Hello,

We sell gifts for studies and libraries, and we'd like a small tabletop telescope on a folding three-legged stand. It should look like an old ship's instrument and still work, because people will pick it up and look out of the window. We expect to sell 1,200 a year at a middle price. It must be solid in the hand, but it isn't a collector's piece.

The image must be upright and magnified at least five times, with a field of at least 3 degrees. It should focus from 3 m to the horizon. Setting the focus should take no more than 8 N at the fingers, and the setting must stay when let go. The telescope may be up to 270 mm long in use and must close to under 225 mm for our gift box.

On its shortest legs, with the telescope level, the whole thing must fit a shelf 330 mm high. The user should be able to raise it by at least 80 mm and level it on an uneven surface. At full height it must stand on a slope of 8 degrees. It should turn all the way round, tilt at least 20 degrees up and down, and stay where it is aimed. The legs fold for storage, and they shouldn't flop about when it is lifted. Total mass should be under 1.1 kg.

People will mistreat it. A hand resting on the middle of the telescope, 50 N straight down, must do no harm at any leg length. If someone holds the main tube and pulls the eye end with 50 N, nothing may come off. The front lens needs a cover that can't get lost.

It lives indoors, through dry winters and humid summers. It needn't be waterproof or take a camera, and it fits no other equipment.

Kind regards

**Design reasoning**

**1. What the brief turns into**

The hand sets the loads. With 50 N on top and about 9 N of own weight, each foot carries about 59/3 = 20 N. At full height the foot stands 98 mm outside its hinge, so the stay that limits the spread matters more than the leg's strength. The other demands are an upright image in a short tube, and a focus and an aim that stay where they are set.

**2. An upright image within 270 mm**

A Galilean telescope is upright with two lenses. With a 23 mm aperture, a 100 mm objective and five times, an eye 10 mm behind the eyepiece sees a 4.6 mm image of the objective at 26 mm. That is 10 degrees, or 2 degrees of real field, and the brief asks for 3.

I use an erecting relay instead: a 100 mm doublet, a 20 and 30 mm lens pair, and a 24 mm Huygens eyepiece.
- Magnification is 100 x 30/20 / 24 = 6.25.
- The 8 mm field stop, 20 mm from the eye lens, gives 22.6 degrees at the eye and 3.6 degrees outside.
- The telescope is 242 mm long fully drawn, cap included. A 150 mm objective would add 50 mm and break the limit.

All small lenses are stock 12 mm pieces, stacked on spacers in two blackened inner tubes.

**3. Focus by a plain draw**

A screw focus of 1 mm a turn would need about 11 turns from the 3 m setting to the 225 mm box length. A sliding drawtube does it in one push, with fewer pieces.

The 19 mm drawtube runs in a 17.5 mm long acetal lining in the coupling and travels 41.5 mm. About 10 mm of that lies beyond the infinity setting, which brings focus to 100²/10 + 100 = 1,100 mm. Closed, the telescope is 201 mm long.

Three felt pads of 3 x 10 mm, squeezed by a tenth, hold the setting. At 0.1 MPa and a friction of 0.3 they drag with 3 x 30 x 0.1 x 0.3 = 2.7 N, against a draw weight of 1.9 N. The overhanging draw also loads its guide. On bare brass, with very dry, rough faces, it would take about 10 N at the fingers, and the brief allows 8. The lining, a bush with a 0.95 mm wall, keeps brass off brass. Glue doesn't hold on acetal, so it is pressed in, 0.08 mm oversize, against a step.

Fully drawn, the draw has its weight 57 mm behind the lining and presses on it with 1.9 x (1 + 2 x 57/17.5) = 14 N. At a friction of 0.2 that adds 2.9 N, so I estimate 2.7 + 2.9 = 5.6 N at the fingers. A dry, worn lining at 0.3 adds 4.3 N. Pushing uphill is then worst at a tilt of 24 degrees, with 2.7 + 4.3 x cos 24° + 1.9 x sin 24° = 7.4 N. At the steepest tilt the draw's weight pulls with 1.9 x sin 34° = 1.1 N, which the felt's 2.7 N holds even without the lining's help.

A 23.5 mm rim on the erector bush cannot enter the coupling, and so stops the draw.

**4. Aim that stays**

The barrel sits in a ring between the arms of a folded yoke. A lock screw lets it be shifted for balance, but the draw's travel still changes the moment by 1.9 x 41.5 = 79 N mm. Clamping knobs on the tilt axis could be wound loose by aiming.

The tilt screws therefore tighten on shoulders against the ring and turn with it. Wave washers press the arms on nylon washers with 40 N. Four rubbing faces at 4 mm radius and a friction of 0.2 give 4 x 40 x 4 x 0.2 = 128 N mm.

For pan, a spigot turns in the post. A clip below the post keeps it in when the telescope is lifted, and a side screw locks it.

**5. Three legs that open together**

Separate stays would let each leg open by a different amount. A central slider with three braces opens them equally, but one leg pulls it 15 mm off its axis. A bare 6 mm slider would jam at a friction of 6/(2 x 15) = 0.2. Soldered to an 83.5 mm tube on the centre rod, it jams only at 2.8.

The slider lands on an end stop at 18.5 degrees of spread, and the braces then work in tension. Under the resting hand each brace carries 20 x 98/53.5 = 37 N, where 53.5 mm is its lever about the hinge.

Wave washers of 60 N press the leg caps on the head's knuckles. They give 2 x 60 x 3.5 x 0.25 = 105 N mm per hinge, against roughly 35 N mm from a leg's weight.

**6. Legs that lengthen**

Each lower leg slides 97 mm in a channel of the upper leg, which raises the telescope by 97 x cos 18.5° = 92 mm. A thumbscrew through a slot pulls wood against wood.

Brass tubes were the alternative. A 14 x 1 mm tube as long as the upper leg weighs 59 g, against about 35 g for the routed hardwood, and it adds mass where I have little to spare. The slide has 0.5 mm of play for damp summers.

**7. Materials and how each family is made**

Solid brass and rosewood give the old-instrument look and wear honestly. At 1,200 sets a year I avoid dedicated dies for metal.

- **Tubes** (barrel, drawtube, erector tube, centre rod, slider tube): drawn C260. Fine threads suit the thin walls.
- **Turned pieces** (cell, coupling, post, spigot, eyecup, screws): C360 bar, with reliefs at the thread shoulders.
- **Head**: cast in CC754S with a 3 mm plate, 2 degrees of draft and machined knuckle ends. Milling it from solid would turn most of the block to chips.
- **Slider and barrel ring**: milled from C360 bar, with rounded inside corners.
- **Yoke, leg caps, bands, foot plates, braces**: laser-cut C260, folded where needed at an inner radius of one sheet thickness.
- **Legs**: sawn and routed along the grain, with round slot ends and pilot holes.
- **Felt pads**: cut flat and glued into their bores.
- **Bought**: lenses, chain, screws, studs, dome nuts, rivets, washers, wave washers, the clip and the acetal lining, turned to order.

Soldered pieces are lacquered or blackened after soldering.

**8. Order of assembly**

1. Solder post to head, slider to its tube, yoke to spigot, erector tube to bush, pegs to foot plates and chain eyes to cap and cell. Finish them.
2. Drop the spigot into the post and fit its clip. This comes before the centre rod, which encloses the clip.
3. Fit the pan screw, centre rod, slider and end stop.
4. Build the legs, hinge them to the head, set their drag and rivet the braces.
5. Hang the barrel ring in the yoke, then clamp the barrel in it.
6. Fit the objective in its cell and screw the cell on.
7. Load both small-lens tubes, press the lining into the coupling, and glue the felt pads into coupling and cap. Pass the drawtube through the coupling before screwing on the erector bush, whose rim cannot pass.
8. Add sleeve, eyepiece and eyecup, and screw the coupling into the barrel.
9. Push on the cap and link its chain.

**9. Check against the brief**

| Target | Verdict |
|---|---|
| Upright, 5 times | met, 6.25 |
| Field 3 degrees | met, about 3.6, dimmer at the edge |
| Focus 3 m to horizon | met, to about 1.1 m |
| Focus force up to 8 N, setting stays | 5.6 N estimated, and 7.4 N at the worst tilt with a dry, worn lining; force and hold to be tested, with a very dry draw as well |
| Length 270 mm, closed 225 mm | met, 242 and 201 mm |
| Shelf 330 mm | met, 292 mm |
| Raise 80 mm, level each leg | met, 92 mm |
| Slope of 8 degrees | estimated to tip at about 10.5 degrees; to be tested |
| Pan all round, tilt 20 degrees | met; at the worst pan angle and draw setting, 25 down and 34 up |
| Aim stays, legs don't flop | tilt and leg drags exceed the moments by calculation, to be tested; pan stays once its screw is tightened |
| Mass 1.1 kg | met, about 0.95 kg |
| 50 N resting hand | yoke base at 25 N x 15.5 mm / 9.3 mm³ = 42 MPa, sound, as even soft C260 yields at about 75 MPa; grip of the leg screws to be tested; pressed more than 128/50 = 2.6 mm off the tilt axis, the telescope tilts away, and its middle lies up to 15 mm off, depending on the draw and the cap. This stays open: the load on the tilt stops (yoke and pan screw) has to be worked out before release |
| 50 N pull | met; the sleeve's M2 screw sees 50/2.07 = 24 MPa in shear, where soft brass bears about 0.58 x 75 = 43 MPa |
| Cover can't get lost | met, on a chain |
| Dry winters, humid summers | slides stay free: 13.5 mm of rosewood swells by about 0.2 mm, and they have 0.5 mm; the leg caps have no play on the wood, so the effect of its swelling on the hinge drag is still to be worked out |
| Middle price | not costed; needs a cost per set, and a target price from the buyer |

I accept three weak spots. The eye must come within 8 mm of the eyecup's rim, which is tight for people with glasses. Solid brass makes the piece heavy for its size. Nothing is sealed, so damp can reach the lenses.

design.py (build123d, millimetres) builds the pieces and their assembly, and ends with product, the parts list, where each made piece names the folder of its shop programs. Its other words: bodies: what moves as one, the first standing still; joins: how the copies of a body hold; joints: a tree, each at 0 in the pose drawn; after: joints that move first; holds_by: the pair that keeps a setting, or hand, or load; lifted: off the floor for this move; stops: copies that meet at the end of a range; loops: pins that close a linkage; order: each copy with the way it comes from, and how far; show: about six seconds of the product at work; comes_out: pulls right out; in_place: wound, tied or threaded where it sits; yearly: how many are made in a year; spec: the ratings, loads, sizes and flows of such a product; turn: leaves its place by turning. Part 1 of 2:

FILE: design.py
"""Tabletop brass telescope, 6 x 23, on a folding wooden tripod."""
from itertools import accumulate
from math import acos, atan2, cos, degrees, hypot, pi, radians, sin, sqrt

from build123d import *


# Threads
FINE, RELIEF = 0.5, 1  # pitch of the tube threads, width of their reliefs
PITCH = {2: 0.4, 2.5: 0.45, 3: 0.5, 4: 0.7, 10: 1}  # ISO metric: coarse, and M10 fine
EDGE = 0.3  # chamfer on turned edges
KNURL_PITCH, KNURL_DEPTH = 0.8, 0.25
SOLDER_PLAY = 0.1  # on the diameter of a soldered seat

# Telescope; places along its axis (_AT) count from the tilt axis toward the eye
BARREL_D, BARREL_BORE, BARREL_L, BARREL_AT = 31, 29, 105, -89
BARREL_THREAD, BARREL_THREAD_L = 29.5, 4  # M29.5 x 0.5
CELL_D, CELL_L, CELL_EYE = 33.5, 9, 6
NOSE_D, NOSE_L = 28.4, 4.5  # the cell's spigot for the cap
CELL_SEAT, CELL_THREAD, CELL_THREAD_L, CELL_REAR_BORE = 5, 25.5, 5.5, 26.5  # M25.5 x 0.5
APERTURE, RETAINER_L, NOTCH_W, NOTCH_DEPTH = 23, 3, 1.5, 1
CAP_D, CAP_BORE, CAP_L, CAP_FACE, CAP_BOSS_D, CAP_BOSS_L = 34, 32, 6, 1.2, 6, 1.5
FELT, PADS = 2, 3  # each liner is three pads of firm wool felt (1 MPa), squeezed by a tenth
CAP_FELT_W, CAP_FELT_L, DRAW_FELT_W, DRAW_FELT_L = 4, 12, 3, 10  # cap and draw each slide with about 5 N
FLANGE_D, FLANGE_L = 33.5, 3
GUIDE_D, GUIDE_BORE, COUPLING_L, FELT_BORE, FELT_LAND = 24, 19.7, 24, 22.6, 18.5
LINING_D, LINING_BORE, LINING_L, LINING_SEAT, LINING_PRESS = 21.2, 19.3, 17.5, 0.2, 0.08  # pressing closes its bore to 19.2
DRAW_D, DRAW_BORE, DRAW_L, DRAW_AT = 19, 17, 128, -17
DRAW_THREAD, DRAW_THREAD_L = 17.5, 5  # M17.5 x 0.5 inside at the front, M19 x 0.5 outside at the rear
SLEEVE_D, SLEEVE_END_D, SLEEVE_BORE, SLEEVE_L, SLEEVE_AT = 25, 24, 19.2, 35, 48.5
SLEEVE_STEP, SLEEVE_KNURL, SLEEVE_SCREW, SLEEVE_HOLE, SLEEVE_SINK = 4.5, (11, 27), 31, 2.2, 4.5
SLEEVE_RECESS_D, SLEEVE_RECESS = 22, (3, 27)  # the sleeve bears on two lands
CUP_BEAD_D, CUP_BEAD_L, CUP_NECK_D, CUP_D, CUP_L, CUP_FLARE, CUP_RIM, CUP_ROUND = 21.6, 2.5, 20.8, 23.4, 14, 4, 10, 1.5
CUP_SEAT, CUP_BORE, CUP_WALL, CUP_HOLE = 6.5, 15, 1.5, 9
EYE_BALL, EYE_STEM, EYE_L, EYE_HOLE, EYE_SOCKET, CAP_EYE_OUT, CELL_EYE_OUT = 4, 2.45, 6, 1.5, 2.5, 4.8, 3.2
JUMP_D, JUMP_WIRE = 11, 0.7
LINK_L, LINK_W, LINK_WIRE, LINK_PITCH = 4.8, 2.8, 0.6, 3.3
LINK_ANGLES = (2, 5, 8, 12, 18, 28, 50, 90, 130)  # the hanging chain, link by link from plumb

# Optics, 100 x 30 / 20 / 24 = 6.25 times: achromat, erector pair and Huygens eyepiece
OBJECTIVE_D, OBJECTIVE_RADII, CROWN_T, FLINT_T = 25, (54.3, -47.2, -175.6), 4.4, 2.2  # stock doublet, f 100
LENS_D, LENS_RIM, F20_R, F30_R = 12, 1.5, 10.34, 15.51  # stock plano-convex lenses, f 20 and f 30
LENS_PLAY, CLEAR_D, LENS_TUBE_D, LENS_THREAD, LENS_THREAD_L = 0.1, 10, 14, 12.5, 4  # M12.5 x 0.5
ERECTOR_RIM_D, ERECTOR_RIM_L, ERECTOR_SHADE, ERECTOR_SEAT, ERECTOR_L = 23.5, 3, 12, 36.5, 85.5
EYEPIECE_L, EYEPIECE_FLANGE_D, EYEPIECE_FLANGE, EYEPIECE_PILOT_D, EYEPIECE_PILOT_L = 33, 18.3, 26.5, 16.7, 5
LIP, STOP_T, SPACER_D = 1, 0.8, 11.95
GLARE_L, GLARE_AT, GLARE_D = 41.5, 25, 4.6
FIELD_L, FIELD_AT, FIELD_D = 24.5, 2.8, 8
LENS_RING_L, LENS_RING_HEAD = 4, 2

# Mount
PAN = 38
RING_D, RING_BORE, RING_W, RING_SPAN, RING_FILLET = 37.5, 31.2, 7, 40, 4.5
YOKE_T, YOKE_BEND, YOKE_SPAN, YOKE_W, YOKE_ARM_W, YOKE_H, YOKE_WAIST = 2, 2, 46, 14, 9, 28, 20
YOKE_SCREW, YOKE_HOLE, YOKE_SINK, YOKE_EYE = 2.5, 2.9, 5.6, 5.2
TILT_JOURNAL_D, TILT_THREAD, TILT_THREAD_L, FRICTION_D, FRICTION_T = 5, 3, 4, 10, 1
TILT_SPRING_D, TILT_SPRING_T, TILT_SPRING_H = 11, 0.15, 0.7  # wave washer, 1.0 high when free: 40 N
KNOB_D, KNOB_L, KNOB_THREAD, LEG_SCREW_L = 11, 5, 4, 13
LOCK_HEAD_L, RING_THREAD, RING_SCREW_L, PAN_THREAD, PAN_SCREW_L = 2.4, 3, 11, 4, 18
POST_D, POST_L, POST_FOOT_D, POST_FOOT_L, POST_GROOVE, POST_LOCK = 13, 15.5, 17.5, 6.5, 1.5, 10.5
POST_BORE, POST_BORE_L, POST_HOLE, POST_PILOT, POST_STUD = 7, 13, 5.2, 3.5, 11
SPIGOT_D, SPIGOT_L, SPIGOT_COLLAR, SPIGOT_NECK_D, SPIGOT_NECK_L = 6.97, 12.5, 1.5, 5.5, 4.4
SPIGOT_THREAD_L, SPIGOT_HOLE_L, TAIL_D, TAIL_PLAY, TAIL_END = 8, 10, 5, 0.2, 2.3
CLIP_GROOVE, CLIP_GROOVE_W, CLIP_D, CLIP_T, CLIP_MOUTH = 3.2, 0.65, 7, 0.6, 2.7  # E-clip DIN 6799 3.2

# Tripod; places on a leg count down from its hinge
SPREAD, HINGE_R = 18.5, 23
HEAD_T, HEAD_FILLET, KNUCKLE_R, KNUCKLE_ROUND = 3, 10, 5, 2.5
HEAD_BOSS_D, HEAD_BOSS_L, DRAFT, CAST_FILLET = 14, 2.2, 2, 2
PIN_THREAD, PIN_L, PIN_HOLE = 4, 37, 4.1
HINGE_SPRING_D, HINGE_SPRING_T, HINGE_SPRING_H = 9, 0.2, 0.6  # wave washer, 0.72 high when free: 60 N
ROD_D, ROD_L = 12, 94
ROD_BORE, ROD_THREAD, ROD_TAP_L, STOP_STUD = 9, 10, 8.5, 6
STOP_D, STOP_L = 15.5, 1.5
COLUMN_D, COLUMN_WALL, COLUMN_L = 14, 0.8, 83.5
SLIDER_D, SLIDER_T, SLIDER_R, SLIDER_REACH, SLIDER_FILLET = 17, 6, 15, 18.5, 2.2
FORK_W, FORK_SLOT, FORK_ROOT, BRACE_W, BRACE_T, BRACE_HOLE = 3.8, 2, 10.5, 6, 1.5, 2.2
RIVET_D, RIVET_HOLE, RIVET_HEAD, RIVET_K, RIVET_BORE, RIVET_ROLL = 2, 2.1, 3.6, 0.6, 1.4, 3  # semi-tubular 2 x 5, which grips 3.8
SHEET, BEND = 1, 1  # leg fittings: thickness and inner radius
LEG_W, LEG_T, LEG_TOP, LEG_END, LEG_BEVEL = 26, 14, 15, 185, 1
CHANNEL_W, CHANNEL_FLOOR = 14, 2
CHANNEL_TOP, CHANNEL_R = 37.5, 3
SLOT_W, SLOT_TOP, STROKE = 4.5, 51.5, 97
LOWER_W, LOWER_T, LOWER_TOP, LOWER_END = 13.5, 8.5, 41, 214.5
NUT_D, NUT_HOLE, NUT_L, NUT_FLANGE_D, NUT_FLANGE_L = 6.08, 6, 8, 10, 1
WASHER_D, WASHER_T = 12, 1
LEG_CAP_END, LEG_CAP_SCREWS = 37, (20, 29.5)
BAND_W, BAND_SCREW_Y, BAND_SCREW_PITCH, BAND_PIVOT, BAND_EAR_R = 18, 9.7, 9, 16.5, 3.2
BAND_PLAY = 0.4  # over the wood, both ways
FOOT_W, FOOT_TOP, FOOT_SCREWS = 11.5, 194, (198.5, 206.5)
PEG_D, PEG_L, PEG_ROUND, PEG_X = 5.5, 8, 1, -2
PEG_TENON, PEG_HOLE = 2.95, 3
WOOD_SCREW, WOOD_HEAD, WOOD_HOLE, PILOT, LONG_SCREW, SHORT_SCREW = 1.6, 3.2, 1.9, 1.1, 10, 6
LONG_PILOT, SHORT_PILOT = 9.5, 5.3

# Sizes that follow
SIN, COS = sin(radians(SPREAD)), cos(radians(SPREAD))
LEG_L = LOWER_END + SHEET + PEG_L
HINGE_Z = (LEG_L - PEG_ROUND) * COS + (PEG_D / 2 - PEG_ROUND - PEG_X) * SIN + PEG_ROUND
POST_Z = HINGE_Z + KNUCKLE_R
YOKE_Z = POST_Z + POST_L + SPIGOT_COLLAR
ROD_Z = POST_Z - HEAD_T - HEAD_BOSS_L - ROD_L
PIVOT_X = (YOKE_W - YOKE_ARM_W) / 2
BAND_MID = LEG_END - BAND_W / 2
BAND_HOLES = [(side * BAND_SCREW_Y, -BAND_MID + up * BAND_SCREW_PITCH / 2) for side in (-1, 1) for up in (-1, 1)]
BRACE_RUN = HINGE_R + BAND_MID * SIN - BAND_PIVOT * COS - SLIDER_R
BRACE_DROP = ROD_Z + SLIDER_T / 2 - (HINGE_Z - BAND_MID * COS - BAND_PIVOT * SIN)
BRACE_L = hypot(BRACE_RUN, BRACE_DROP)
HEAD_ARM_W = LEG_W  # the ears of the leg caps rub on the knuckles' ends
HEAD_HOLE = ROD_THREAD + SOLDER_PLAY
SLIDER_BORE = COLUMN_D + SOLDER_PLAY
TILT_JOURNAL = FRICTION_T + YOKE_T + TILT_SPRING_H
CLIP_AT = -POST_L - POST_STUD - TAIL_PLAY
CELL_AT = BARREL_AT - CELL_L
COUPLING_AT = BARREL_AT + BARREL_L + FLANGE_L - COUPLING_L
EYEPIECE_AT = DRAW_AT + DRAW_L - EYEPIECE_FLANGE
DRAW_SCREW = SLEEVE_AT + SLEEVE_SCREW - DRAW_AT
SLEEVE_SCREW_R = SLEEVE_END_D / 2 - 0.25
CUT = Mode.SUBTRACT


def sag(radius, d):
    """Height of a lens face over a circle of diameter d."""
    return radius * (1 - sqrt(1 - (d / 2 / radius) ** 2))


def lens_seat(radius):
    """From a lens's flat side to where a ring bears on its curved side."""
    return LENS_RIM + sag(radius, LENS_D) - sag(radius, CLEAR_D)


def disc(d, z0, z1, mode=Mode.ADD):
    """A round step, or a bore, from z0 to z1."""
    with Locations((0, 0, (z0 + z1) / 2)):
        Cylinder(d / 2, abs(z1 - z0), mode=mode)


def rim(builder, d, *heights):
    """The round edges of diameter d at these heights."""
    return [e for e in builder.edges().filter_by(GeomType.CIRCLE)
            if abs(2 * e.radius - d) < 1e-3 and any(abs(e.arc_center.Z - z) < 1e-3 for z in heights)]


def relief(pitch):
    """Width of a thread's relief, and what it takes off the diameter."""
    return max(RELIEF, round(1.6 * pitch, 1)), round(1.4 * pitch, 1)


def stud(builder, d, pitch, shoulder, tip):
    """An outside thread with a relief at its shoulder and a chamfer at its tip."""
    width, under = relief(pitch)
    start = shoulder + (width if tip > shoulder else -width)
    disc(d - under, shoulder, start)
    disc(d, start, tip)
    chamfer(rim(builder, d, tip), under / 2)


def knurl(d, z0, z1):
    """A fine straight knurl between two heights."""
    teeth = 4 * round(pi * d / KNURL_PITCH / 4)
    with BuildSketch(Plane.XY.offset(z0)) as grooves:
        with PolarLocations(d / 2, teeth, 180 / teeth):
            RegularPolygon(KNURL_DEPTH, 4)
    extrude(grooves.sketch, amount=z1 - z0, mode=CUT)


def pilot_hole(depth):
    """A drilled pilot for a wood screw, down from each place in force."""
    Cylinder(PILOT / 2, depth, align=(Align.CENTER, Align.CENTER, Align.MAX), mode=CUT)


def screw_hole(d, sink, depth):
    """A countersunk hole, down from each place in force."""
    CounterSinkHole(d / 2, sink / 2, depth, counter_sink_angle=90)


def facing(x, y, z, normal):
    return Plane((x, y, z), z_dir=normal).location


CAP_SCREW_AT = [facing(0, side * (LEG_W / 2 + SHEET), -s, (0, side, 0)) for side in (-1, 1) for s in LEG_CAP_SCREWS]
BAND_SCREW_AT = [facing(-LEG_T / 2 - SHEET, y, z, (-1, 0, 0)) for y, z in BAND_HOLES]
FOOT_SCREW_AT = [facing(CHANNEL_FLOOR + SHEET, 0, -s, (1, 0, 0)) for s in FOOT_SCREWS]
UNDER_SHEET = Pos(0, 0, -SHEET)


# Telescope: z runs toward the eye, y is up
def make_barrel():
    with BuildPart() as barrel:
        disc(BARREL_D, 0, BARREL_L)
        disc(BARREL_BORE, 0, BARREL_L, CUT)
        disc(BARREL_THREAD, 0, BARREL_THREAD_L + 1, CUT)
        disc(BARREL_THREAD, BARREL_L - BARREL_THREAD_L - 1, BARREL_L, CUT)
    return barrel.part


def make_objective_cell():
    with BuildPart() as cell:
        disc(CELL_D, 0, CELL_L)
        disc(NOSE_D, -NOSE_L, 0)
        chamfer(rim(cell, CELL_D, 0, CELL_L) + rim(cell, NOSE_D, -NOSE_L), EDGE)
        stud(cell, BARREL_THREAD, FINE, CELL_L, CELL_L + BARREL_THREAD_L)
        disc(CELL_THREAD, -NOSE_L, CELL_THREAD_L - NOSE_L, CUT)
        disc(OBJECTIVE_D + LENS_PLAY, 0, CELL_SEAT, CUT)
        disc(APERTURE, 0, CELL_L, CUT)
        disc(CELL_REAR_BORE, CELL_L - 1, CELL_L + BARREL_THREAD_L, CUT)
        with Locations(facing(0, -CELL_D / 2, CELL_EYE, (0, -1, 0))):
            Hole(EYE_SOCKET / 2, EYE_L - CELL_EYE_OUT)
    return cell.part


def make_retaining_ring():
    with BuildPart() as ring:
        disc(CELL_THREAD, 0, RETAINER_L)
        chamfer(rim(ring, CELL_THREAD, 0, RETAINER_L), EDGE)
        disc(APERTURE, 0, RETAINER_L, CUT)
        Box(CELL_THREAD + 2, NOTCH_W, 2 * NOTCH_DEPTH, mode=CUT)  # spanner notches
    return ring.part


def make_lens_cap():
    with BuildPart() as cap:
        disc(CAP_D, 0, CAP_L)
        fillet(rim(cap, CAP_D, 0), 0.8)
        disc(CAP_BOSS_D, -CAP_BOSS_L, 0)
        chamfer(rim(cap, CAP_BOSS_D, -CAP_BOSS_L) + rim(cap, CAP_D, CAP_L), EDGE)
        disc(CAP_BORE, CAP_FACE, CAP_L, CUT)
        disc(EYE_SOCKET, -CAP_BOSS_L, CAP_FACE, CUT)
    return cap.part


def make_chain_eye():
    with BuildPart() as eye:
        Sphere(EYE_BALL / 2)
        disc(EYE_STEM, 0, EYE_L)
        Cylinder(EYE_HOLE / 2, EYE_BALL, rotation=(0, 90, 0), mode=CUT)
    return eye.part


def liner(bore, width, length):
    """A felt pad, curved to lie in a bore."""
    with BuildPart() as felt:
        with BuildSketch(Plane.XZ):
            with Locations(((bore - FELT) / 2, width / 2)):
                Rectangle(FELT, width)
        revolve(axis=Axis.Z, revolution_arc=liner_arc(bore, length))
    return felt.part


def liner_arc(bore, length):
    return degrees(2 * length / (bore - FELT))


def make_cap_liner():
    return liner(CAP_BORE, CAP_FELT_W, CAP_FELT_L)


def make_draw_liner():
    return liner(FELT_BORE, DRAW_FELT_W, DRAW_FELT_L)


def make_guide_lining():
    """A bush pressed into the front of the coupling; the drawtube runs in it."""
    with BuildPart() as lining:
        disc(LINING_D, 0, LINING_L)
        chamfer(rim(lining, LINING_D, LINING_L), EDGE)
        disc(LINING_BORE, 0, LINING_L, CUT)
    return lining.part


def make_coupling():
    shoulder = COUPLING_L - FLANGE_L
    with BuildPart() as coupling:
        disc(FLANGE_D, shoulder, COUPLING_L)
        fillet(rim(coupling, FLANGE_D, COUPLING_L), 1)
        stud(coupling, BARREL_THREAD, FINE, shoulder, shoulder - BARREL_THREAD_L)
        disc(GUIDE_D, 0, shoulder)
        chamfer(rim(coupling, FLANGE_D, shoulder) + rim(coupling, GUIDE_D, 0), EDGE)
        disc(GUIDE_BORE, 0, COUPLING_L, CUT)
        disc(LINING_D - LINING_PRESS, 0, LINING_SEAT + LINING_L, CUT)
        chamfer(rim(coupling, LINING_D - LINING_PRESS, 0) + rim(coupling, GUIDE_BORE, COUPLING_L), EDGE)
        disc(FELT_BORE, FELT_LAND, FELT_LAND + DRAW_FELT_W, CUT)
    return coupling.part


def make_drawtube():
    with BuildPart() as tube:
        disc(DRAW_D, 0, DRAW_L)
        chamfer(rim(tube, DRAW_D, 0, DRAW_L), EDGE)
        disc(DRAW_BORE, 0, DRAW_L, CUT)
        disc(DRAW_THREAD, 0, DRAW_THREAD_L + 1, CUT)
        with Locations(facing(-DRAW_D / 2, 0, DRAW_SCREW, (-1, 0, 0))):
            Hole(1, 2)  # M2 through the wall; the sleeve's screw works in shear
    return tube.part


def make_focus_sleeve():
    with BuildPart() as sleeve:
        disc(SLEEVE_END_D, 0, SLEEVE_L)
        disc(SLEEVE_D, SLEEVE_STEP, SLEEVE_KNURL[0] - 1)
        disc(SLEEVE_D, *SLEEVE_KNURL)
        chamfer(rim(sleeve, SLEEVE_D, SLEEVE_STEP, SLEEVE_KNURL[1]) + rim(sleeve, SLEEVE_END_D, 0), EDGE)
        chamfer(rim(sleeve, SLEEVE_END_D, SLEEVE_L), 1)
        knurl(SLEEVE_D, *SLEEVE_KNURL)
        disc(SLEEVE_BORE, 0, SLEEVE_L, CUT)
        disc(SLEEVE_RECESS_D, *SLEEVE_RECESS, CUT)
        with Locations(facing(-SLEEVE_SCREW_R, 0, SLEEVE_SCREW, (-1, 0, 0))):
            screw_hole(SLEEVE_HOLE, SLEEVE_SINK, 4)
    return sleeve.part


def make_erector_bush():
    """Carries the erector tube; its knurled rim is the drawtube's outward stop."""
    with BuildPart() as bush:
        disc(ERECTOR_RIM_D, -ERECTOR_RIM_L, 0)
        chamfer(rim(bush, ERECTOR_RIM_D, -ERECTOR_RIM_L), EDGE)
        knurl(ERECTOR_RIM_D, -ERECTOR_RIM_L, 0)
        stud(bush, DRAW_THREAD, FINE, 0, DRAW_THREAD_L)
        disc(ERECTOR_SHADE, -ERECTOR_RIM_L, 0, CUT)
        disc(LENS_TUBE_D + SOLDER_PLAY, 0, DRAW_THREAD_L, CUT)
    return bush.part


def make_erector_tube():
    with BuildPart() as tube:
        disc(LENS_TUBE_D, 0, ERECTOR_L)
        disc(ERECTOR_SHADE, 0, ERECTOR_SEAT - LIP, CUT)
        disc(CLEAR_D, 0, ERECTOR_L, CUT)
        disc(LENS_D + LENS_PLAY, ERECTOR_SEAT, ERECTOR_L, CUT)
        disc(LENS_THREAD, ERECTOR_L - LENS_THREAD_L, ERECTOR_L, CUT)
    return tube.part


def make_eyepiece_tube():
    with BuildPart() as tube:
        disc(LENS_TUBE_D, 0, EYEPIECE_L)
        disc(EYEPIECE_PILOT_D, EYEPIECE_FLANGE - EYEPIECE_PILOT_L, EYEPIECE_FLANGE)
        chamfer(rim(tube, EYEPIECE_PILOT_D, EYEPIECE_FLANGE - EYEPIECE_PILOT_L), EDGE)
        disc(EYEPIECE_FLANGE_D, EYEPIECE_FLANGE, EYEPIECE_FLANGE + LIP)
        disc(CLEAR_D, 0, EYEPIECE_L, CUT)
        disc(LENS_D + LENS_PLAY, 0, EYEPIECE_L - LIP, CUT)
        disc(LENS_THREAD, 0, LENS_THREAD_L, CUT)
    return tube.part


def spacer(length, at, opening):
    """Holds two lenses apart, and carries a diaphragm."""
    with BuildPart() as tube:
        disc(SPACER_D, 0, length)
        disc(CLEAR_D, 0, at, CUT)
        disc(CLEAR_D, at + STOP_T, length, CUT)
        disc(opening, 0, length, CUT)
    return tube.part


def make_glare_stop():
    return spacer(GLARE_L, GLARE_AT, GLARE_D)


def make_field_stop():
    return spacer(FIELD_L, FIELD_AT, FIELD_D)


def make_lens_ring():
    with BuildPart() as ring:
        disc(LENS_TUBE_D, LENS_RING_L, LENS_RING_L + LENS_RING_HEAD)
        chamfer(rim(ring, LENS_TUBE_D, LENS_RING_L, LENS_RING_L + LENS_RING_HEAD), EDGE)
        knurl(LENS_TUBE_D, LENS_RING_L, LENS_RING_L + LENS_RING_HEAD)
        stud(ring, LENS_THREAD, FINE, LENS_RING_L, 0)
        disc(CLEAR_D, 0, LENS_RING_L + LENS_RING_HEAD, CUT)
    return ring.part

def make_eyecup():
    with BuildPart() as cup:
        with BuildSketch(Plane.XZ):
            with BuildLine():
                Polyline((CUP_D / 2, CUP_RIM), (CUP_D / 2, CUP_L), (0, CUP_L), (0, 0), (CUP_BEAD_D / 2, 0),
                         (CUP_BEAD_D / 2, CUP_BEAD_L), (CUP_NECK_D / 2, CUP_BEAD_L), (CUP_NECK_D / 2, CUP_FLARE))
                TangentArc((CUP_NECK_D / 2, CUP_FLARE), (CUP_D / 2, CUP_RIM), tangent=(0, 1))
            make_face()
        revolve(axis=Axis.Z)
        fillet(rim(cup, CUP_D, CUP_L), CUP_ROUND)
        disc(DRAW_D, 0, CUP_SEAT, CUT)
        for start in (0, CUP_SEAT - RELIEF):  # the mouth clears the run-out of the drawtube's thread
            disc(DRAW_D + 0.2, start, start + RELIEF, CUT)
        disc(CUP_BORE, 0, CUP_L - CUP_WALL, CUT)
        disc(CUP_HOLE, 0, CUP_L, CUT)
        chamfer(rim(cup, CUP_HOLE, CUP_L), 0.8)
    return cup.part


# Mount
def ring_outline():
    with BuildSketch() as outline:
        Circle(RING_D / 2)
        with PolarLocations((RING_SPAN - RING_W) / 2, 2):
            Trapezoid(3 * RING_W, RING_W, 45, rotation=-90)  # pads for the tilt screws
        fillet([v for v in outline.vertices() if abs(v.Y) > RING_W / 2 + 0.1], RING_FILLET)
    return outline.sketch

def make_barrel_ring():
    with BuildPart() as ring:
        with BuildSketch():
            add(ring_outline())
            Circle(RING_BORE / 2, mode=CUT)
        extrude(amount=RING_W / 2, both=True)
        Cylinder(TILT_THREAD / 2, RING_SPAN, rotation=(0, 90, 0), mode=CUT)
        with Locations(facing(0, RING_D / 2, 0, (0, 1, 0))):
            Hole(RING_THREAD / 2, RING_D / 4)
    return ring.part


def thumbscrew(head, d, length, journal=0):
    """Knurled head above z = 0; below it a shouldered journal, if any, then the thread."""
    with BuildPart() as screw:
        disc(KNOB_D, 0, head)
        chamfer(rim(screw, KNOB_D, 0, head), EDGE)
        disc(TILT_JOURNAL_D, -journal, head)
        stud(screw, d, PITCH[d], -journal, -length)
        knurl(KNOB_D, 0, head)
    return screw.part


def make_ring_screw():
    return thumbscrew(LOCK_HEAD_L, RING_THREAD, RING_SCREW_L)


def make_pan_screw():
    return thumbscrew(LOCK_HEAD_L, PAN_THREAD, PAN_SCREW_L)


def make_tilt_screw():
    """Its shoulder is screwed tight on the ring, so that it turns with the telescope; the wave washer sets the friction."""
    return thumbscrew(KNOB_L, TILT_THREAD, TILT_JOURNAL + TILT_THREAD_L, TILT_JOURNAL)


def make_leg_screw():
    return thumbscrew(KNOB_L, KNOB_THREAD, LEG_SCREW_L)


def yoke_arm():
    """Side of the yoke: upright at the rear, hollowed at the front."""
    root, waist = (-YOKE_W / 2, YOKE_T + YOKE_BEND), (YOKE_W / 2 - YOKE_ARM_W, YOKE_WAIST)
    with BuildSketch() as arm:
        with BuildLine():
            Polyline(root, (-YOKE_W / 2, 0), (YOKE_W / 2, 0), (YOKE_W / 2, YOKE_H))
            CenterArc((PIVOT_X, YOKE_H), YOKE_ARM_W / 2, 0, 180)
            Line((waist[0], YOKE_H), waist)
            TangentArc(waist, root, tangent=(0, -1))
        make_face()
    return arm.sketch


def make_yoke():
    with BuildPart() as yoke:
        with BuildSketch(Plane.YZ):
            with Locations((0, YOKE_H)):
                RectangleRounded(YOKE_SPAN, 2 * YOKE_H, YOKE_BEND + YOKE_T)
                RectangleRounded(YOKE_SPAN - 2 * YOKE_T, 2 * (YOKE_H - YOKE_T), YOKE_BEND, mode=CUT)
        extrude(amount=YOKE_W, both=True)
        extrude(Plane.XZ * yoke_arm(), amount=YOKE_SPAN, both=True, mode=Mode.INTERSECT)
        with Locations((PIVOT_X, 0, YOKE_H)):
            Cylinder(YOKE_EYE / 2, YOKE_SPAN, rotation=(90, 0, 0), mode=CUT)
        with Locations((0, 0, YOKE_T)):
            screw_hole(YOKE_HOLE, YOKE_SINK, YOKE_T)
    return yoke.part


def make_pan_spigot():
    """The pan screw bears in its neck; its tail passes through the post, and takes the clip."""
    neck, end = POST_LOCK - POST_L, CLIP_AT - TAIL_END
    with BuildPart() as spigot:
        disc(POST_D, 0, SPIGOT_COLLAR)
        disc(SPIGOT_D, neck + SPIGOT_NECK_L / 2, 0)
        disc(SPIGOT_NECK_D, -SPIGOT_L, 0)
        disc(SPIGOT_D, -SPIGOT_L, neck - SPIGOT_NECK_L / 2)
        disc(TAIL_D, CLIP_AT, -SPIGOT_L)
        disc(CLIP_GROOVE, end, CLIP_AT)
        disc(TAIL_D, end, CLIP_AT - CLIP_GROOVE_W)
        chamfer(rim(spigot, SPIGOT_D, -SPIGOT_L) + rim(spigot, TAIL_D, end), EDGE)
        disc(YOKE_SCREW - PITCH[YOKE_SCREW], SPIGOT_COLLAR - SPIGOT_HOLE_L, 0, CUT)
        disc(YOKE_SCREW, SPIGOT_COLLAR - SPIGOT_THREAD_L, SPIGOT_COLLAR, CUT)
    return spigot.part


def make_post():
    """Its pilot is soldered in the head, and the centre rod screws on its stud."""
    with BuildPart() as post:
        disc(POST_D, 0, POST_L)
        disc(POST_FOOT_D - 0.8, 0, POST_FOOT_L)
        disc(POST_FOOT_D, 0, POST_GROOVE)
        disc(POST_FOOT_D, POST_GROOVE + 1, POST_FOOT_L)
        fillet(rim(post, POST_FOOT_D, POST_FOOT_L), 0.8)
        disc(ROD_THREAD, -POST_PILOT, 0)
        stud(post, ROD_THREAD, PITCH[ROD_THREAD], -POST_PILOT, -POST_STUD)
        disc(POST_BORE, POST_L - POST_BORE_L, POST_L, CUT)
        disc(POST_HOLE, -POST_STUD, POST_L, CUT)
        with Locations(facing(POST_D / 2, 0, POST_LOCK, (1, 0, 0))):
            Hole(PAN_THREAD / 2, POST_D / 2)
    return post.part


# Tripod
def head_arm():
    """Section through one arm of the head and its knuckle; the hinges lie on z = 0."""
    lean, under = radians(DRAFT), KNUCKLE_R - HEAD_T
    foot = (KNUCKLE_R * cos(lean), -KNUCKLE_R * sin(lean))
    root = foot[0] + (under - foot[1]) * sin(lean) / cos(lean)
    with BuildSketch() as arm:
        with BuildLine():
            Polyline((HINGE_R - foot[0], foot[1]), (HINGE_R - root, under), (0, under), (0, KNUCKLE_R),
                     (HINGE_R + root - HEAD_T * sin(lean), KNUCKLE_R), (HINGE_R + root, under), (HINGE_R + foot[0], foot[1]))
            ThreePointArc((HINGE_R + foot[0], foot[1]), (HINGE_R, -KNUCKLE_R), (HINGE_R - foot[0], foot[1]))
        make_face()
        fillet(arm.vertices().group_by(Axis.Y)[-1].sort_by(Axis.X)[-1], KNUCKLE_ROUND)
        fillet(arm.vertices().sort_by_distance((HINGE_R - root, under))[0], CAST_FILLET)
    return arm.sketch


def make_head():
    under = KNUCKLE_R - HEAD_T
    with BuildPart() as head:
        for angle in (0, 120, 240):
            extrude(Rot(Z=angle) * (Plane.XZ * head_arm()), amount=HEAD_ARM_W / 2, both=True)
        fillet([e for e in head.edges().filter_by(Axis.Z) if e.center().length < HINGE_R - KNUCKLE_R], HEAD_FILLET)
        disc(HEAD_BOSS_D, under - HEAD_BOSS_L, under)
        fillet(rim(head, HEAD_BOSS_D, under), CAST_FILLET)
        Hole(HEAD_HOLE / 2)
        with PolarLocations(HINGE_R, 3):
            Cylinder(PIN_HOLE / 2, HEAD_ARM_W, rotation=(90, 0, 0), mode=CUT)
    return head.part


def make_centre_rod():
    with BuildPart() as rod:
        disc(ROD_D, 0, ROD_L)
        chamfer(rim(rod, ROD_D, 0), EDGE)
        disc(ROD_BORE, 0, ROD_L, CUT)
        disc(ROD_THREAD, 0, ROD_TAP_L, CUT)
        disc(ROD_THREAD, ROD_L - ROD_TAP_L, ROD_L, CUT)
    return rod.part


def make_slider_tube():
    """The slider's long guide on the centre rod: one leg can drive the other two."""
    with BuildPart() as tube:
        disc(COLUMN_D, 0, COLUMN_L)
        disc(COLUMN_D - 2 * COLUMN_WALL, 0, COLUMN_L, CUT)
    return tube.part


def make_rod_stop():
    with BuildPart() as stop:
        disc(STOP_D, -STOP_L, 0)
        chamfer(rim(stop, STOP_D, -STOP_L), EDGE)
        knurl(STOP_D, -STOP_L, 0)
        stud(stop, ROD_THREAD, PITCH[ROD_THREAD], 0, STOP_STUD)
    return stop.part


def slider_plan():
    with BuildSketch() as plan:
        Circle(SLIDER_D / 2)
        with PolarLocations(SLIDER_REACH / 2, 3):
            Rectangle(SLIDER_REACH, FORK_W)
        fillet([v for v in plan.vertices() if hypot(v.X, v.Y) < SLIDER_R], SLIDER_FILLET)
    return plan.sketch


def make_slider():
    with BuildPart() as slider:
        with BuildSketch():
            add(slider_plan())
            Circle(SLIDER_BORE / 2, mode=CUT)
            with PolarLocations(SLIDER_REACH, 3):
                SlotOverall(2 * (SLIDER_REACH - FORK_ROOT), FORK_SLOT, mode=CUT)
        extrude(amount=SLIDER_T / 2, both=True)
        with PolarLocations(SLIDER_R, 3):
            Cylinder(RIVET_HOLE / 2, FORK_W, rotation=(90, 0, 0), mode=CUT)
    return slider.part


def make_brace():
    with BuildPart() as brace:
        with BuildSketch():
            SlotCenterToCenter(BRACE_L, BRACE_W)
            with GridLocations(BRACE_L, 0, 2, 1):
                Circle(BRACE_HOLE / 2, mode=CUT)
        extrude(amount=BRACE_T / 2, both=True)
    return brace.part


# Legs: the origin is the hinge, x points outward, z up the leg
def make_upper_leg():
    with BuildPart() as leg:
        with BuildSketch(Plane.XY.offset(-LEG_TOP)) as section:
            Rectangle(LEG_T, LEG_W)
            chamfer(section.vertices(), LEG_BEVEL)
        extrude(amount=LEG_TOP - LEG_END)
        with BuildSketch(Plane.YZ.offset(CHANNEL_FLOOR)):
            with Locations((0, -LEG_END)):
                RectangleRounded(CHANNEL_W, 2 * (LEG_END - CHANNEL_TOP), CHANNEL_R)
        extrude(amount=-LEG_T, mode=CUT)
        with BuildSketch(Plane.YZ):
            with Locations((0, -SLOT_TOP - STROKE / 2)):
                SlotOverall(STROKE + KNOB_THREAD, SLOT_W, rotation=90)
        extrude(amount=LEG_T, mode=CUT)
        with Locations([at * UNDER_SHEET for at in CAP_SCREW_AT + BAND_SCREW_AT]):
            pilot_hole(LONG_PILOT)
    return leg.part


def make_lower_leg():
    with BuildPart() as leg:
        with Locations((CHANNEL_FLOOR - LOWER_T / 2, 0, -(LOWER_TOP + LOWER_END) / 2)):
            Box(LOWER_T, LOWER_W, LOWER_END - LOWER_TOP)
        heel = leg.edges().filter_by(Axis.Y).group_by(Axis.Z)[0].sort_by(Axis.X)[-1]
        chamfer(leg.edges().filter_by(Axis.Z) + [heel], LEG_BEVEL)
        with Locations(facing(CHANNEL_FLOOR - LOWER_T, 0, -SLOT_TOP, (-1, 0, 0))):
            CounterBoreHole(NUT_HOLE / 2, NUT_FLANGE_D / 2, NUT_FLANGE_L)
        with Locations([at * UNDER_SHEET for at in FOOT_SCREW_AT]):
            pilot_hole(SHORT_PILOT)
    return leg.part


def make_leg_nut():
    with BuildPart() as nut:
        disc(NUT_FLANGE_D - 0.2, 0, NUT_FLANGE_L)
        disc(NUT_D, 0, NUT_L)
        chamfer(rim(nut, NUT_D, NUT_L), EDGE)
        knurl(NUT_D, NUT_FLANGE_L + 2, NUT_L)  # its crests rise 0.15 more than drawn, and bite the wood
        disc(KNOB_THREAD, 0, NUT_L, CUT)
    return nut.part


def leg_wrap():
    """Section of a sheet folded all round the upper leg; the screws draw it against the inner face."""
    with BuildSketch() as wrap:
        with Locations((BAND_PLAY / 2, 0)):
            RectangleRounded(LEG_T + BAND_PLAY + 2 * SHEET, LEG_W + BAND_PLAY + 2 * SHEET, BEND + SHEET)
            RectangleRounded(LEG_T + BAND_PLAY, LEG_W + BAND_PLAY, BEND, mode=CUT)
    return wrap.sketch


def leg_cap_side():
    back, front = -LEG_T / 2, LEG_T / 2 + SHEET
    with BuildSketch() as side:
        with BuildLine():
            Polyline((back, KNUCKLE_R + back), (back, -LEG_CAP_END), (front, -LEG_CAP_END), (front, -LEG_TOP),
                     (KNUCKLE_R, -LEG_TOP), (KNUCKLE_R, 0))
            CenterArc((0, 0), KNUCKLE_R, 0, 90)
            CenterArc((0, KNUCKLE_R + back), LEG_T / 2, 90, 90)
        make_face()
    return side.sketch


def make_leg_cap():
    with BuildPart() as cap:
        with BuildSketch():
            with Locations((-LEG_T / 2, 0)):
                RectangleRounded(2 * (LEG_T + SHEET), LEG_W + 2 * SHEET, BEND + SHEET)
                RectangleRounded(2 * LEG_T, LEG_W, BEND, mode=CUT)
        extrude(amount=LEG_CAP_END, both=True)
        extrude(Plane.XZ * leg_cap_side(), amount=LEG_W, both=True, mode=Mode.INTERSECT)
        Cylinder(PIN_HOLE / 2, 2 * LEG_W, rotation=(90, 0, 0), mode=CUT)
        with Locations(CAP_SCREW_AT):
            screw_hole(WOOD_HOLE, WOOD_HEAD, SHEET)
    return cap.part


def band_ear():
    """One ear of the band, from the end of its bend (x = 0) out to the rivet."""
    reach = BAND_PIVOT - LEG_T / 2 - SHEET - BEND
    flank = atan2(BAND_W / 2, reach) + acos(BAND_EAR_R / hypot(BAND_W / 2, reach))
    x, y = BAND_EAR_R * cos(flank) - reach, BAND_EAR_R * sin(flank)
    with BuildSketch() as ear:
        with BuildLine():
            Polyline((x, y), (0, BAND_W / 2), (0, -BAND_W / 2), (x, -y))
            ThreePointArc((x, -y), (-reach - BAND_EAR_R, 0), (x, y))
        make_face()
    return ear.sketch


def make_band():
    """One strip round the leg; its ends turn out as the fork for the brace."""
    root = -LEG_T / 2 - SHEET - BEND
    with BuildPart() as band:
        with BuildSketch(Plane.XY.offset(-BAND_MID)) as section:
            add(leg_wrap())
            with Locations(((root - LEG_T / 2) / 2, 0)):
                Rectangle(SHEET + BEND, 2 * (FORK_W / 2 + BEND), mode=CUT)
            for side in (-1, 1):
                with BuildSketch(mode=Mode.PRIVATE) as bend:
                    Circle(BEND + SHEET)
                    Circle(BEND, mode=CUT)
                    Rectangle(LEG_T, LEG_T, align=(Align.MIN, Align.MAX if side > 0 else Align.MIN), mode=Mode.INTERSECT)
                with Locations((root, side * (FORK_W / 2 + BEND))):
                    add(bend.sketch)
        extrude(amount=BAND_W / 2, both=True)
        for side in (-1, 1):
            extrude(Pos(root, side * (FORK_W - SHEET) / 2, -BAND_MID) * (Plane.XZ * band_ear()), amount=SHEET / 2, both=True)
        with Locations((-BAND_PIVOT, 0, -BAND_MID)):
            Cylinder(RIVET_HOLE / 2, FORK_W, rotation=(90, 0, 0), mode=CUT)
        with Locations(BAND_SCREW_AT):
            screw_hole(WOOD_HOLE, WOOD_HEAD, SHEET)
    return band.part


def make_foot_plate():
    toe, heel = CHANNEL_FLOOR - LOWER_T, -LOWER_END
    with BuildPart() as foot:
        with BuildSketch(Plane.XZ) as section:
            Polygon((toe, heel), (toe, heel - SHEET), (CHANNEL_FLOOR + SHEET, heel - SHEET), (CHANNEL_FLOOR + SHEET, -FOOT_TOP),
                    (CHANNEL_FLOOR, -FOOT_TOP), (CHANNEL_FLOOR, heel), align=None)
            fillet(section.vertices().sort_by_distance((CHANNEL_FLOOR, heel))[0], BEND)
            fillet(section.vertices().sort_by_distance((CHANNEL_FLOOR + SHEET, heel - SHEET))[0], BEND + SHEET)
        extrude(amount=FOOT_W / 2, both=True)
        with Locations((PEG_X, 0, heel)):
            Hole(PEG_HOLE / 2, SHEET)
        with Locations(FOOT_SCREW_AT):
            screw_hole(WOOD_HOLE, WOOD_HEAD, SHEET)
    return foot.part


def make_foot_peg():
    with BuildPart() as peg:
        disc(PEG_D, -PEG_L, 0)
        fillet(rim(peg, PEG_D, -PEG_L), PEG_ROUND)
        disc(PEG_TENON, 0, SHEET)
    return peg.part


# Bought parts
def make_objective():
    """Cemented doublet; the rear rim lies on z = 0."""
    front, _, rear = OBJECTIVE_RADII
    back = -sag(rear, OBJECTIVE_D)
    nose = back - CROWN_T - FLINT_T
    with BuildPart() as lens:
        with BuildSketch(Plane.XZ):
            with BuildLine():
                crown = TangentArc((0, nose), (OBJECTIVE_D / 2, nose + sag(front, OBJECTIVE_D)), tangent=(1, 0))
                flint = TangentArc((0, back), (OBJECTIVE_D / 2, 0), tangent=(1, 0))
                Line(crown @ 0, flint @ 0)
                Line(crown @ 1, flint @ 1)
            make_face()
        revolve(axis=Axis.Z)
    return lens.part


def make_lens(radius):
    with BuildPart() as lens:
        with BuildSketch(Plane.XZ):
            with BuildLine():
                face = TangentArc((0, LENS_RIM + sag(radius, LENS_D)), (LENS_D / 2, LENS_RIM), tangent=(1, 0))
                Polyline(face @ 1, (LENS_D / 2, 0), (0, 0), face @ 0)
            make_face()
        revolve(axis=Axis.Z)
    return lens.part


def make_jump_ring():
    with BuildPart() as ring:
        Torus((JUMP_D - JUMP_WIRE) / 2, JUMP_WIRE / 2)
    return ring.part


def make_chain():
    with BuildPart() as link:
        with BuildSketch(Plane.YZ, mode=Mode.PRIVATE) as loop:
            SlotOverall(LINK_L - LINK_WIRE, LINK_W - LINK_WIRE)
        path = loop.sketch.wire()
        with BuildSketch(Plane(path @ 0, z_dir=path % 0)):
            Circle(LINK_WIRE / 2)
        sweep(path=path)
    return Part([Pos(at - CHAIN[0]) * Rot(X=-angle) * Pos(0, -LINK_PITCH / 2, 0) * Rot(Y=90 * (n % 2)) * link.part.solid()
                 for n, (at, angle) in enumerate(zip(CHAIN, LINK_ANGLES))])


def make_countersunk_screw(d, head, length, wood=False):
    with BuildPart() as screw:
        with BuildSketch(Plane.XZ):
            point = [(d / 2, 1.2 * d - length), (0.1, -length)] if wood else [(d / 2, -length)]
            Polygon((0, 0), (head / 2, 0), (d / 2, (d - head) / 2), *point, (0, -length), align=None)
        revolve(axis=Axis.Z)
        if wood:
            Box(head, d / 4, d / 2, mode=CUT)
        else:
            with BuildSketch():
                RegularPolygon(0.3 * d, 6, major_radius=False)
            extrude(amount=-0.4 * d, mode=CUT)
    return screw.part


def make_dome_nut():
    with BuildPart() as nut:
        with BuildSketch():
            RegularPolygon(3.5, 6, major_radius=False)
        extrude(amount=3.2)
        disc(6.6, 0, 4.7)
        with Locations((0, 0, 4.7)):
            Sphere(3.3)
        disc(PIN_THREAD, 0, 4.8, CUT)
    return nut.part


def make_hinge_pin():
    with BuildPart() as pin:
        disc(PIN_THREAD, -PIN_L, 0)
        chamfer(rim(pin, PIN_THREAD, -PIN_L), 0.5)
    return pin.part


def make_washer(shaft, d, thickness):
    with BuildPart() as washer:
        disc(d, 0, thickness)
        disc(shaft + 0.3, 0, thickness, CUT)
    return washer.part


def make_wave_washer(shaft, d, thickness, high):
    """Three waves, at their working height."""
    wave, angles = (high - thickness) / 2, [radians(a) for a in range(0, 360, 10)]
    rims = [Edge.make_spline([(r * cos(a), r * sin(a), wave + wave * cos(3 * a)) for a in angles], periodic=True) for r in (shaft / 2 + 0.1, d / 2)]
    with BuildPart() as washer:
        extrude(Face.make_surface_from_curves(*rims), amount=thickness, dir=(0, 0, 1))
    return washer.part


def make_pan_clip():
    with BuildPart() as clip:
        with BuildSketch():
            Circle(CLIP_D / 2)
            Circle(CLIP_GROOVE / 2, mode=CUT)
            Rectangle(CLIP_D, CLIP_MOUTH, align=(Align.MIN, Align.CENTER), mode=CUT)
        extrude(amount=CLIP_T)
    return clip.part


def make_rivet():
    """As set: its hollow tip is rolled over, which does not squeeze the fork."""
    roll = (RIVET_ROLL - RIVET_BORE) / 4
    with BuildPart() as rivet:
        with BuildSketch(Plane.XZ):
            with BuildLine():
                top = TangentArc((0, RIVET_K), (RIVET_HEAD / 2, 0), tangent=(1, 0))
                Polyline(top @ 1, (RIVET_D / 2, 0), (RIVET_D / 2, -FORK_W), (RIVET_ROLL / 2, -FORK_W))
                tail = CenterArc((RIVET_BORE / 2 + roll, -FORK_W), roll, 180, 180)
                Polyline(tail @ 0, (RIVET_BORE / 2, roll - FORK_W), (0, roll - FORK_W), top @ 0)
            make_face()
        revolve(axis=Axis.Z)
    return rivet.part


# Places
PIVOT = Vector(PIVOT_X, 0, YOKE_Z + YOKE_H)
SCOPE = Pos(PIVOT) * Plane.YZ.location
TRIPOD = Rot(Z=90 - PAN)
ARMS = [TRIPOD * Rot(Z=angle) for angle in (0, 120, 240)]
LEGS = [arm * Pos(HINGE_R, 0, HINGE_Z) * Rot(Y=-SPREAD) for arm in ARMS]

FORKS = [arm * Pos(SLIDER_R, 0, ROD_Z + SLIDER_T / 2) for arm in ARMS]
EARS = [leg * Pos(-BAND_PIVOT, 0, -BAND_MID) for leg in LEGS]
CHEEKS = [leg * facing(0, side * (LEG_W / 2 + SHEET), 0, (0, side, 0)) for leg in LEGS for side in (-1, 1)]
PAD_TURNS = [Rot(Z=360 * n / PADS) for n in range(PADS)]
KNOBS = [leg * facing(LEG_T / 2, 0, -SLOT_TOP, (1, 0, 0)) for leg in LEGS]
TRUNNIONS = [SCOPE * facing(side * RING_SPAN / 2, 0, 0, (side, 0, 0)) for side in (-1, 1)]
FLIP = Rot(X=180)

CAP_AT = CELL_AT - CAP_L
CAP_EYE = Vector(0, 0, CAP_AT - CAP_EYE_OUT)
CELL_EYE_AT = Vector(0, -CELL_D / 2 - CELL_EYE_OUT, CELL_AT + CELL_EYE)
CHAIN = list(accumulate((Vector(0, -cos(a), sin(a)) * LINK_PITCH for a in map(radians, LINK_ANGLES)),
                        initial=CAP_EYE - Vector(0, JUMP_D - 1.5 * JUMP_WIRE, 0)))  # where link bears on link
CHAIN_PULL = CHAIN[-1] - CELL_EYE_AT

JUMP_HANG = Pos(0, (JUMP_WIRE - JUMP_D) / 2, 0)
RETAINER_AT = CELL_AT + CELL_SEAT - sag(OBJECTIVE_RADII[2], OBJECTIVE_D) - CROWN_T - FLINT_T + sag(OBJECTIVE_RADII[0], APERTURE) - RETAINER_L
GLARE_STOP_AT = DRAW_AT + ERECTOR_SEAT + lens_seat(F20_R)
RELAY_AT = GLARE_STOP_AT + GLARE_L + lens_seat(F30_R)
EYE_LENS_AT = EYEPIECE_AT + EYEPIECE_L - LIP
FIELD_STOP_AT = EYE_LENS_AT - lens_seat(F20_R) - FIELD_L


def axial(z):
    return SCOPE * Pos(0, 0, z)


if __name__ == "__main__":
    f20, f30, eye, jump_ring, lens_ring = make_lens(F20_R), make_lens(F30_R), make_chain_eye(), make_jump_ring(), make_lens_ring()
    long_screw = make_countersunk_screw(WOOD_SCREW, WOOD_HEAD, LONG_SCREW, wood=True)
    short_screw = make_countersunk_screw(WOOD_SCREW, WOOD_HEAD, SHORT_SCREW, wood=True)
    upper, lower, leg_cap, band, foot, peg = make_upper_leg(), make_lower_leg(), make_leg_cap(), make_band(), make_foot_plate(), make_foot_peg()
    pin, nut, leg_nut, leg_screw, brace, rivet = make_hinge_pin(), make_dome_nut(), make_leg_nut(), make_leg_screw(), make_brace(), make_rivet()
    washer, friction, tilt_screw = make_washer(KNOB_THREAD, WASHER_D, WASHER_T), make_washer(TILT_JOURNAL_D, FRICTION_D, FRICTION_T), make_tilt_screw()
    tilt_spring = make_wave_washer(TILT_JOURNAL_D, TILT_SPRING_D, TILT_SPRING_T, TILT_SPRING_H)
    hinge_spring = make_wave_washer(PIN_THREAD, HINGE_SPRING_D, HINGE_SPRING_T, HINGE_SPRING_H)
    cap_liner, draw_liner = make_cap_liner(), make_draw_liner()
    assembly = Compound(children=[
        TRIPOD * Pos(0, 0, HINGE_Z) * make_head(),  # Head-1
        Pos(0, 0, ROD_Z) * make_centre_rod(),  # Centre rod-1
        Pos(0, 0, ROD_Z) * make_rod_stop(),  # Rod stop-1
        TRIPOD * Pos(0, 0, ROD_Z + SLIDER_T / 2) * make_slider(),  # Slider-1
        Pos(0, 0, ROD_Z) * make_slider_tube(),  # Slider tube-1
        Pos(0, 0, POST_Z) * make_post(),  # Post-1
        facing(SPIGOT_NECK_D / 2 + PAN_SCREW_L, 0, POST_Z + POST_LOCK, (1, 0, 0)) * make_pan_screw(),  # Pan screw-1
        *[leg * facing(0, PIN_L / 2, 0, (0, 1, 0)) * pin for leg in LEGS],  # Hinge pin
        *[at * hinge_spring for at in CHEEKS],  # Hinge spring
        *[at * Pos(0, 0, HINGE_SPRING_H) * nut for at in CHEEKS],  # Dome nut
        *[leg * upper for leg in LEGS],  # Upper leg
        *[leg * leg_cap for leg in LEGS],  # Leg cap
        *[leg * band for leg in LEGS],  # Band
        *[leg * at * long_screw for leg in LEGS for at in CAP_SCREW_AT + BAND_SCREW_AT],  # Leg wood screw
        *[leg * lower for leg in LEGS],  # Lower leg
        *[leg * facing(CHANNEL_FLOOR - LOWER_T, 0, -SLOT_TOP, (1, 0, 0)) * leg_nut for leg in LEGS],  # Leg nut
        *[knob * washer for knob in KNOBS],  # Leg washer
        *[knob * Pos(0, 0, WASHER_T) * leg_screw for knob in KNOBS],  # Leg screw
        *[leg * foot for leg in LEGS],  # Foot plate
        *[leg * Pos(PEG_X, 0, -LOWER_END - SHEET) * peg for leg in LEGS],  # Foot peg
        *[leg * at * short_screw for leg in LEGS for at in FOOT_SCREW_AT],  # Foot wood screw
        *[fork * Rot(Y=degrees(atan2(BRACE_DROP, BRACE_RUN))) * Pos(BRACE_L / 2, 0, 0) * Rot(X=90) * brace for fork in FORKS],  # Brace
        *[at * facing(0, FORK_W / 2, 0, (0, 1, 0)) * rivet for at in FORKS + EARS],  # Rivet
        Pos(0, 0, POST_Z + POST_L) * make_pan_spigot(),  # Pan spigot-1
        Pos(0, 0, POST_Z + POST_L + CLIP_AT - CLIP_T) * make_pan_clip(),  # Pan clip-1
        Pos(0, 0, YOKE_Z) * make_yoke(),  # Yoke-1
        Pos(0, 0, YOKE_Z + YOKE_T) * make_countersunk_screw(YOKE_SCREW, YOKE_SINK, 8),  # Yoke screw-1
        SCOPE * make_barrel_ring(),  # Barrel ring-1
        *[at * friction for at in TRUNNIONS],  # Friction washer
        *[at * Pos(0, 0, FRICTION_T + YOKE_T) * tilt_spring for at in TRUNNIONS],  # Tilt spring
        *[at * Pos(0, 0, TILT_JOURNAL) * tilt_screw for at in TRUNNIONS],  # Tilt screw
        SCOPE * facing(0, BARREL_D / 2 + RING_SCREW_L, 0, (0, 1, 0)) * make_ring_screw(),  # Ring screw-1
        axial(BARREL_AT) * make_barrel(),  # Barrel-1
        axial(CELL_AT) * make_objective_cell(),  # Objective cell-1
        axial(CELL_AT + CELL_SEAT) * make_objective(),  # Objective-1
        axial(RETAINER_AT) * make_retaining_ring(),  # Retaining ring-1
        axial(CAP_AT) * make_lens_cap(),  # Lens cap-1
        *[axial(CAP_AT + CAP_FACE) * turn * cap_liner for turn in PAD_TURNS],  # Cap liner
        SCOPE * Pos(CAP_EYE) * eye,  # Chain eye-1
        SCOPE * Pos(CELL_EYE_AT) * Rot(X=-90) * eye,  # Chain eye-2
        SCOPE * Pos(CAP_EYE) * JUMP_HANG * jump_ring,  # Jump ring-1
        SCOPE * Pos(CELL_EYE_AT) * Rot(X=degrees(atan2(-CHAIN_PULL.Z, -CHAIN_PULL.Y))) * JUMP_HANG * jump_ring,  # Jump ring-2
        SCOPE * Pos(CHAIN[0]) * make_chain(),  # Chain-1
        axial(COUPLING_AT) * make_coupling(),  # Coupling-1
        axial(COUPLING_AT + LINING_SEAT) * make_guide_lining(),  # Guide lining-1
        *[axial(COUPLING_AT + FELT_LAND) * turn * draw_liner for turn in PAD_TURNS],  # Draw liner
        axial(DRAW_AT) * make_drawtube(),  # Drawtube-1
        axial(SLEEVE_AT) * make_focus_sleeve(),  # Focus sleeve-1
        axial(DRAW_AT + DRAW_SCREW) * facing(-SLEEVE_SCREW_R, 0, 0, (-1, 0, 0)) * make_countersunk_screw(2, 4.48, 4),  # Sleeve screw-1
        axial(DRAW_AT) * make_erector_bush(),  # Erector bush-1
        axial(DRAW_AT) * make_erector_tube(),  # Erector tube-1
        axial(DRAW_AT + ERECTOR_SEAT) * f20,  # Lens f20-1
        axial(GLARE_STOP_AT) * make_glare_stop(),  # Glare stop-1
        axial(RELAY_AT) * FLIP * f30,  # Lens f30-1
        axial(RELAY_AT) * lens_ring,  # Lens ring-1
        axial(EYEPIECE_AT) * make_eyepiece_tube(),  # Eyepiece tube-1
        axial(EYE_LENS_AT) * FLIP * f20,  # Lens f20-2
        axial(FIELD_STOP_AT) * make_field_stop(),  # Field stop-1
        axial(FIELD_STOP_AT) * FLIP * f30,  # Lens f30-2
        axial(FIELD_STOP_AT - lens_seat(F30_R)) * FLIP * lens_ring,  # Lens ring-2
        axial(DRAW_AT + DRAW_L + LIP - CUP_SEAT) * make_eyecup(),  # Eyecup-1
    ])


def made(name, material="brass C360", finish="antique brass", threads=(), **more):
    # The patina is rubbed on by hand before the varnish, and has no step of its own
    return {name: {"folder": name.lower().replace(" ", "_"), "material": material, "finish": finish, "threads": list(threads), **more}}


def thread(male, d, start, end, pitch=None):
    """A thread between two points, or between two heights on the z axis."""
    start, end = [p if isinstance(p, tuple) else (0, 0, p) for p in (start, end)]
    return {"male": male, "d": d, "pitch": pitch or PITCH.get(d, FINE), "from": start, "to": end}


def bought(name, finish="antique brass", material="brass", **more):
    return {"bought": name, "finish": finish, "material": material, **more}


def way(place, x, y, z):
    """A direction of a place, in the product's frame."""
    return (place * Pos(x, y, z)).position - place.position


def copies(name, count, first=1):
    return [f"{name}-{n}" for n in range(first, first + count)]


def put(names, place, direction, travel):
    return {"put": [names] if isinstance(names, str) else names, "from": way(place, *direction), "travel": travel}


def nose_swing(radius, x, z):
    """How far the telescope tilts before a tube of this radius meets an edge x beside and z below the pivot."""
    return degrees(acos(radius / hypot(x, z)) - atan2(x, z))
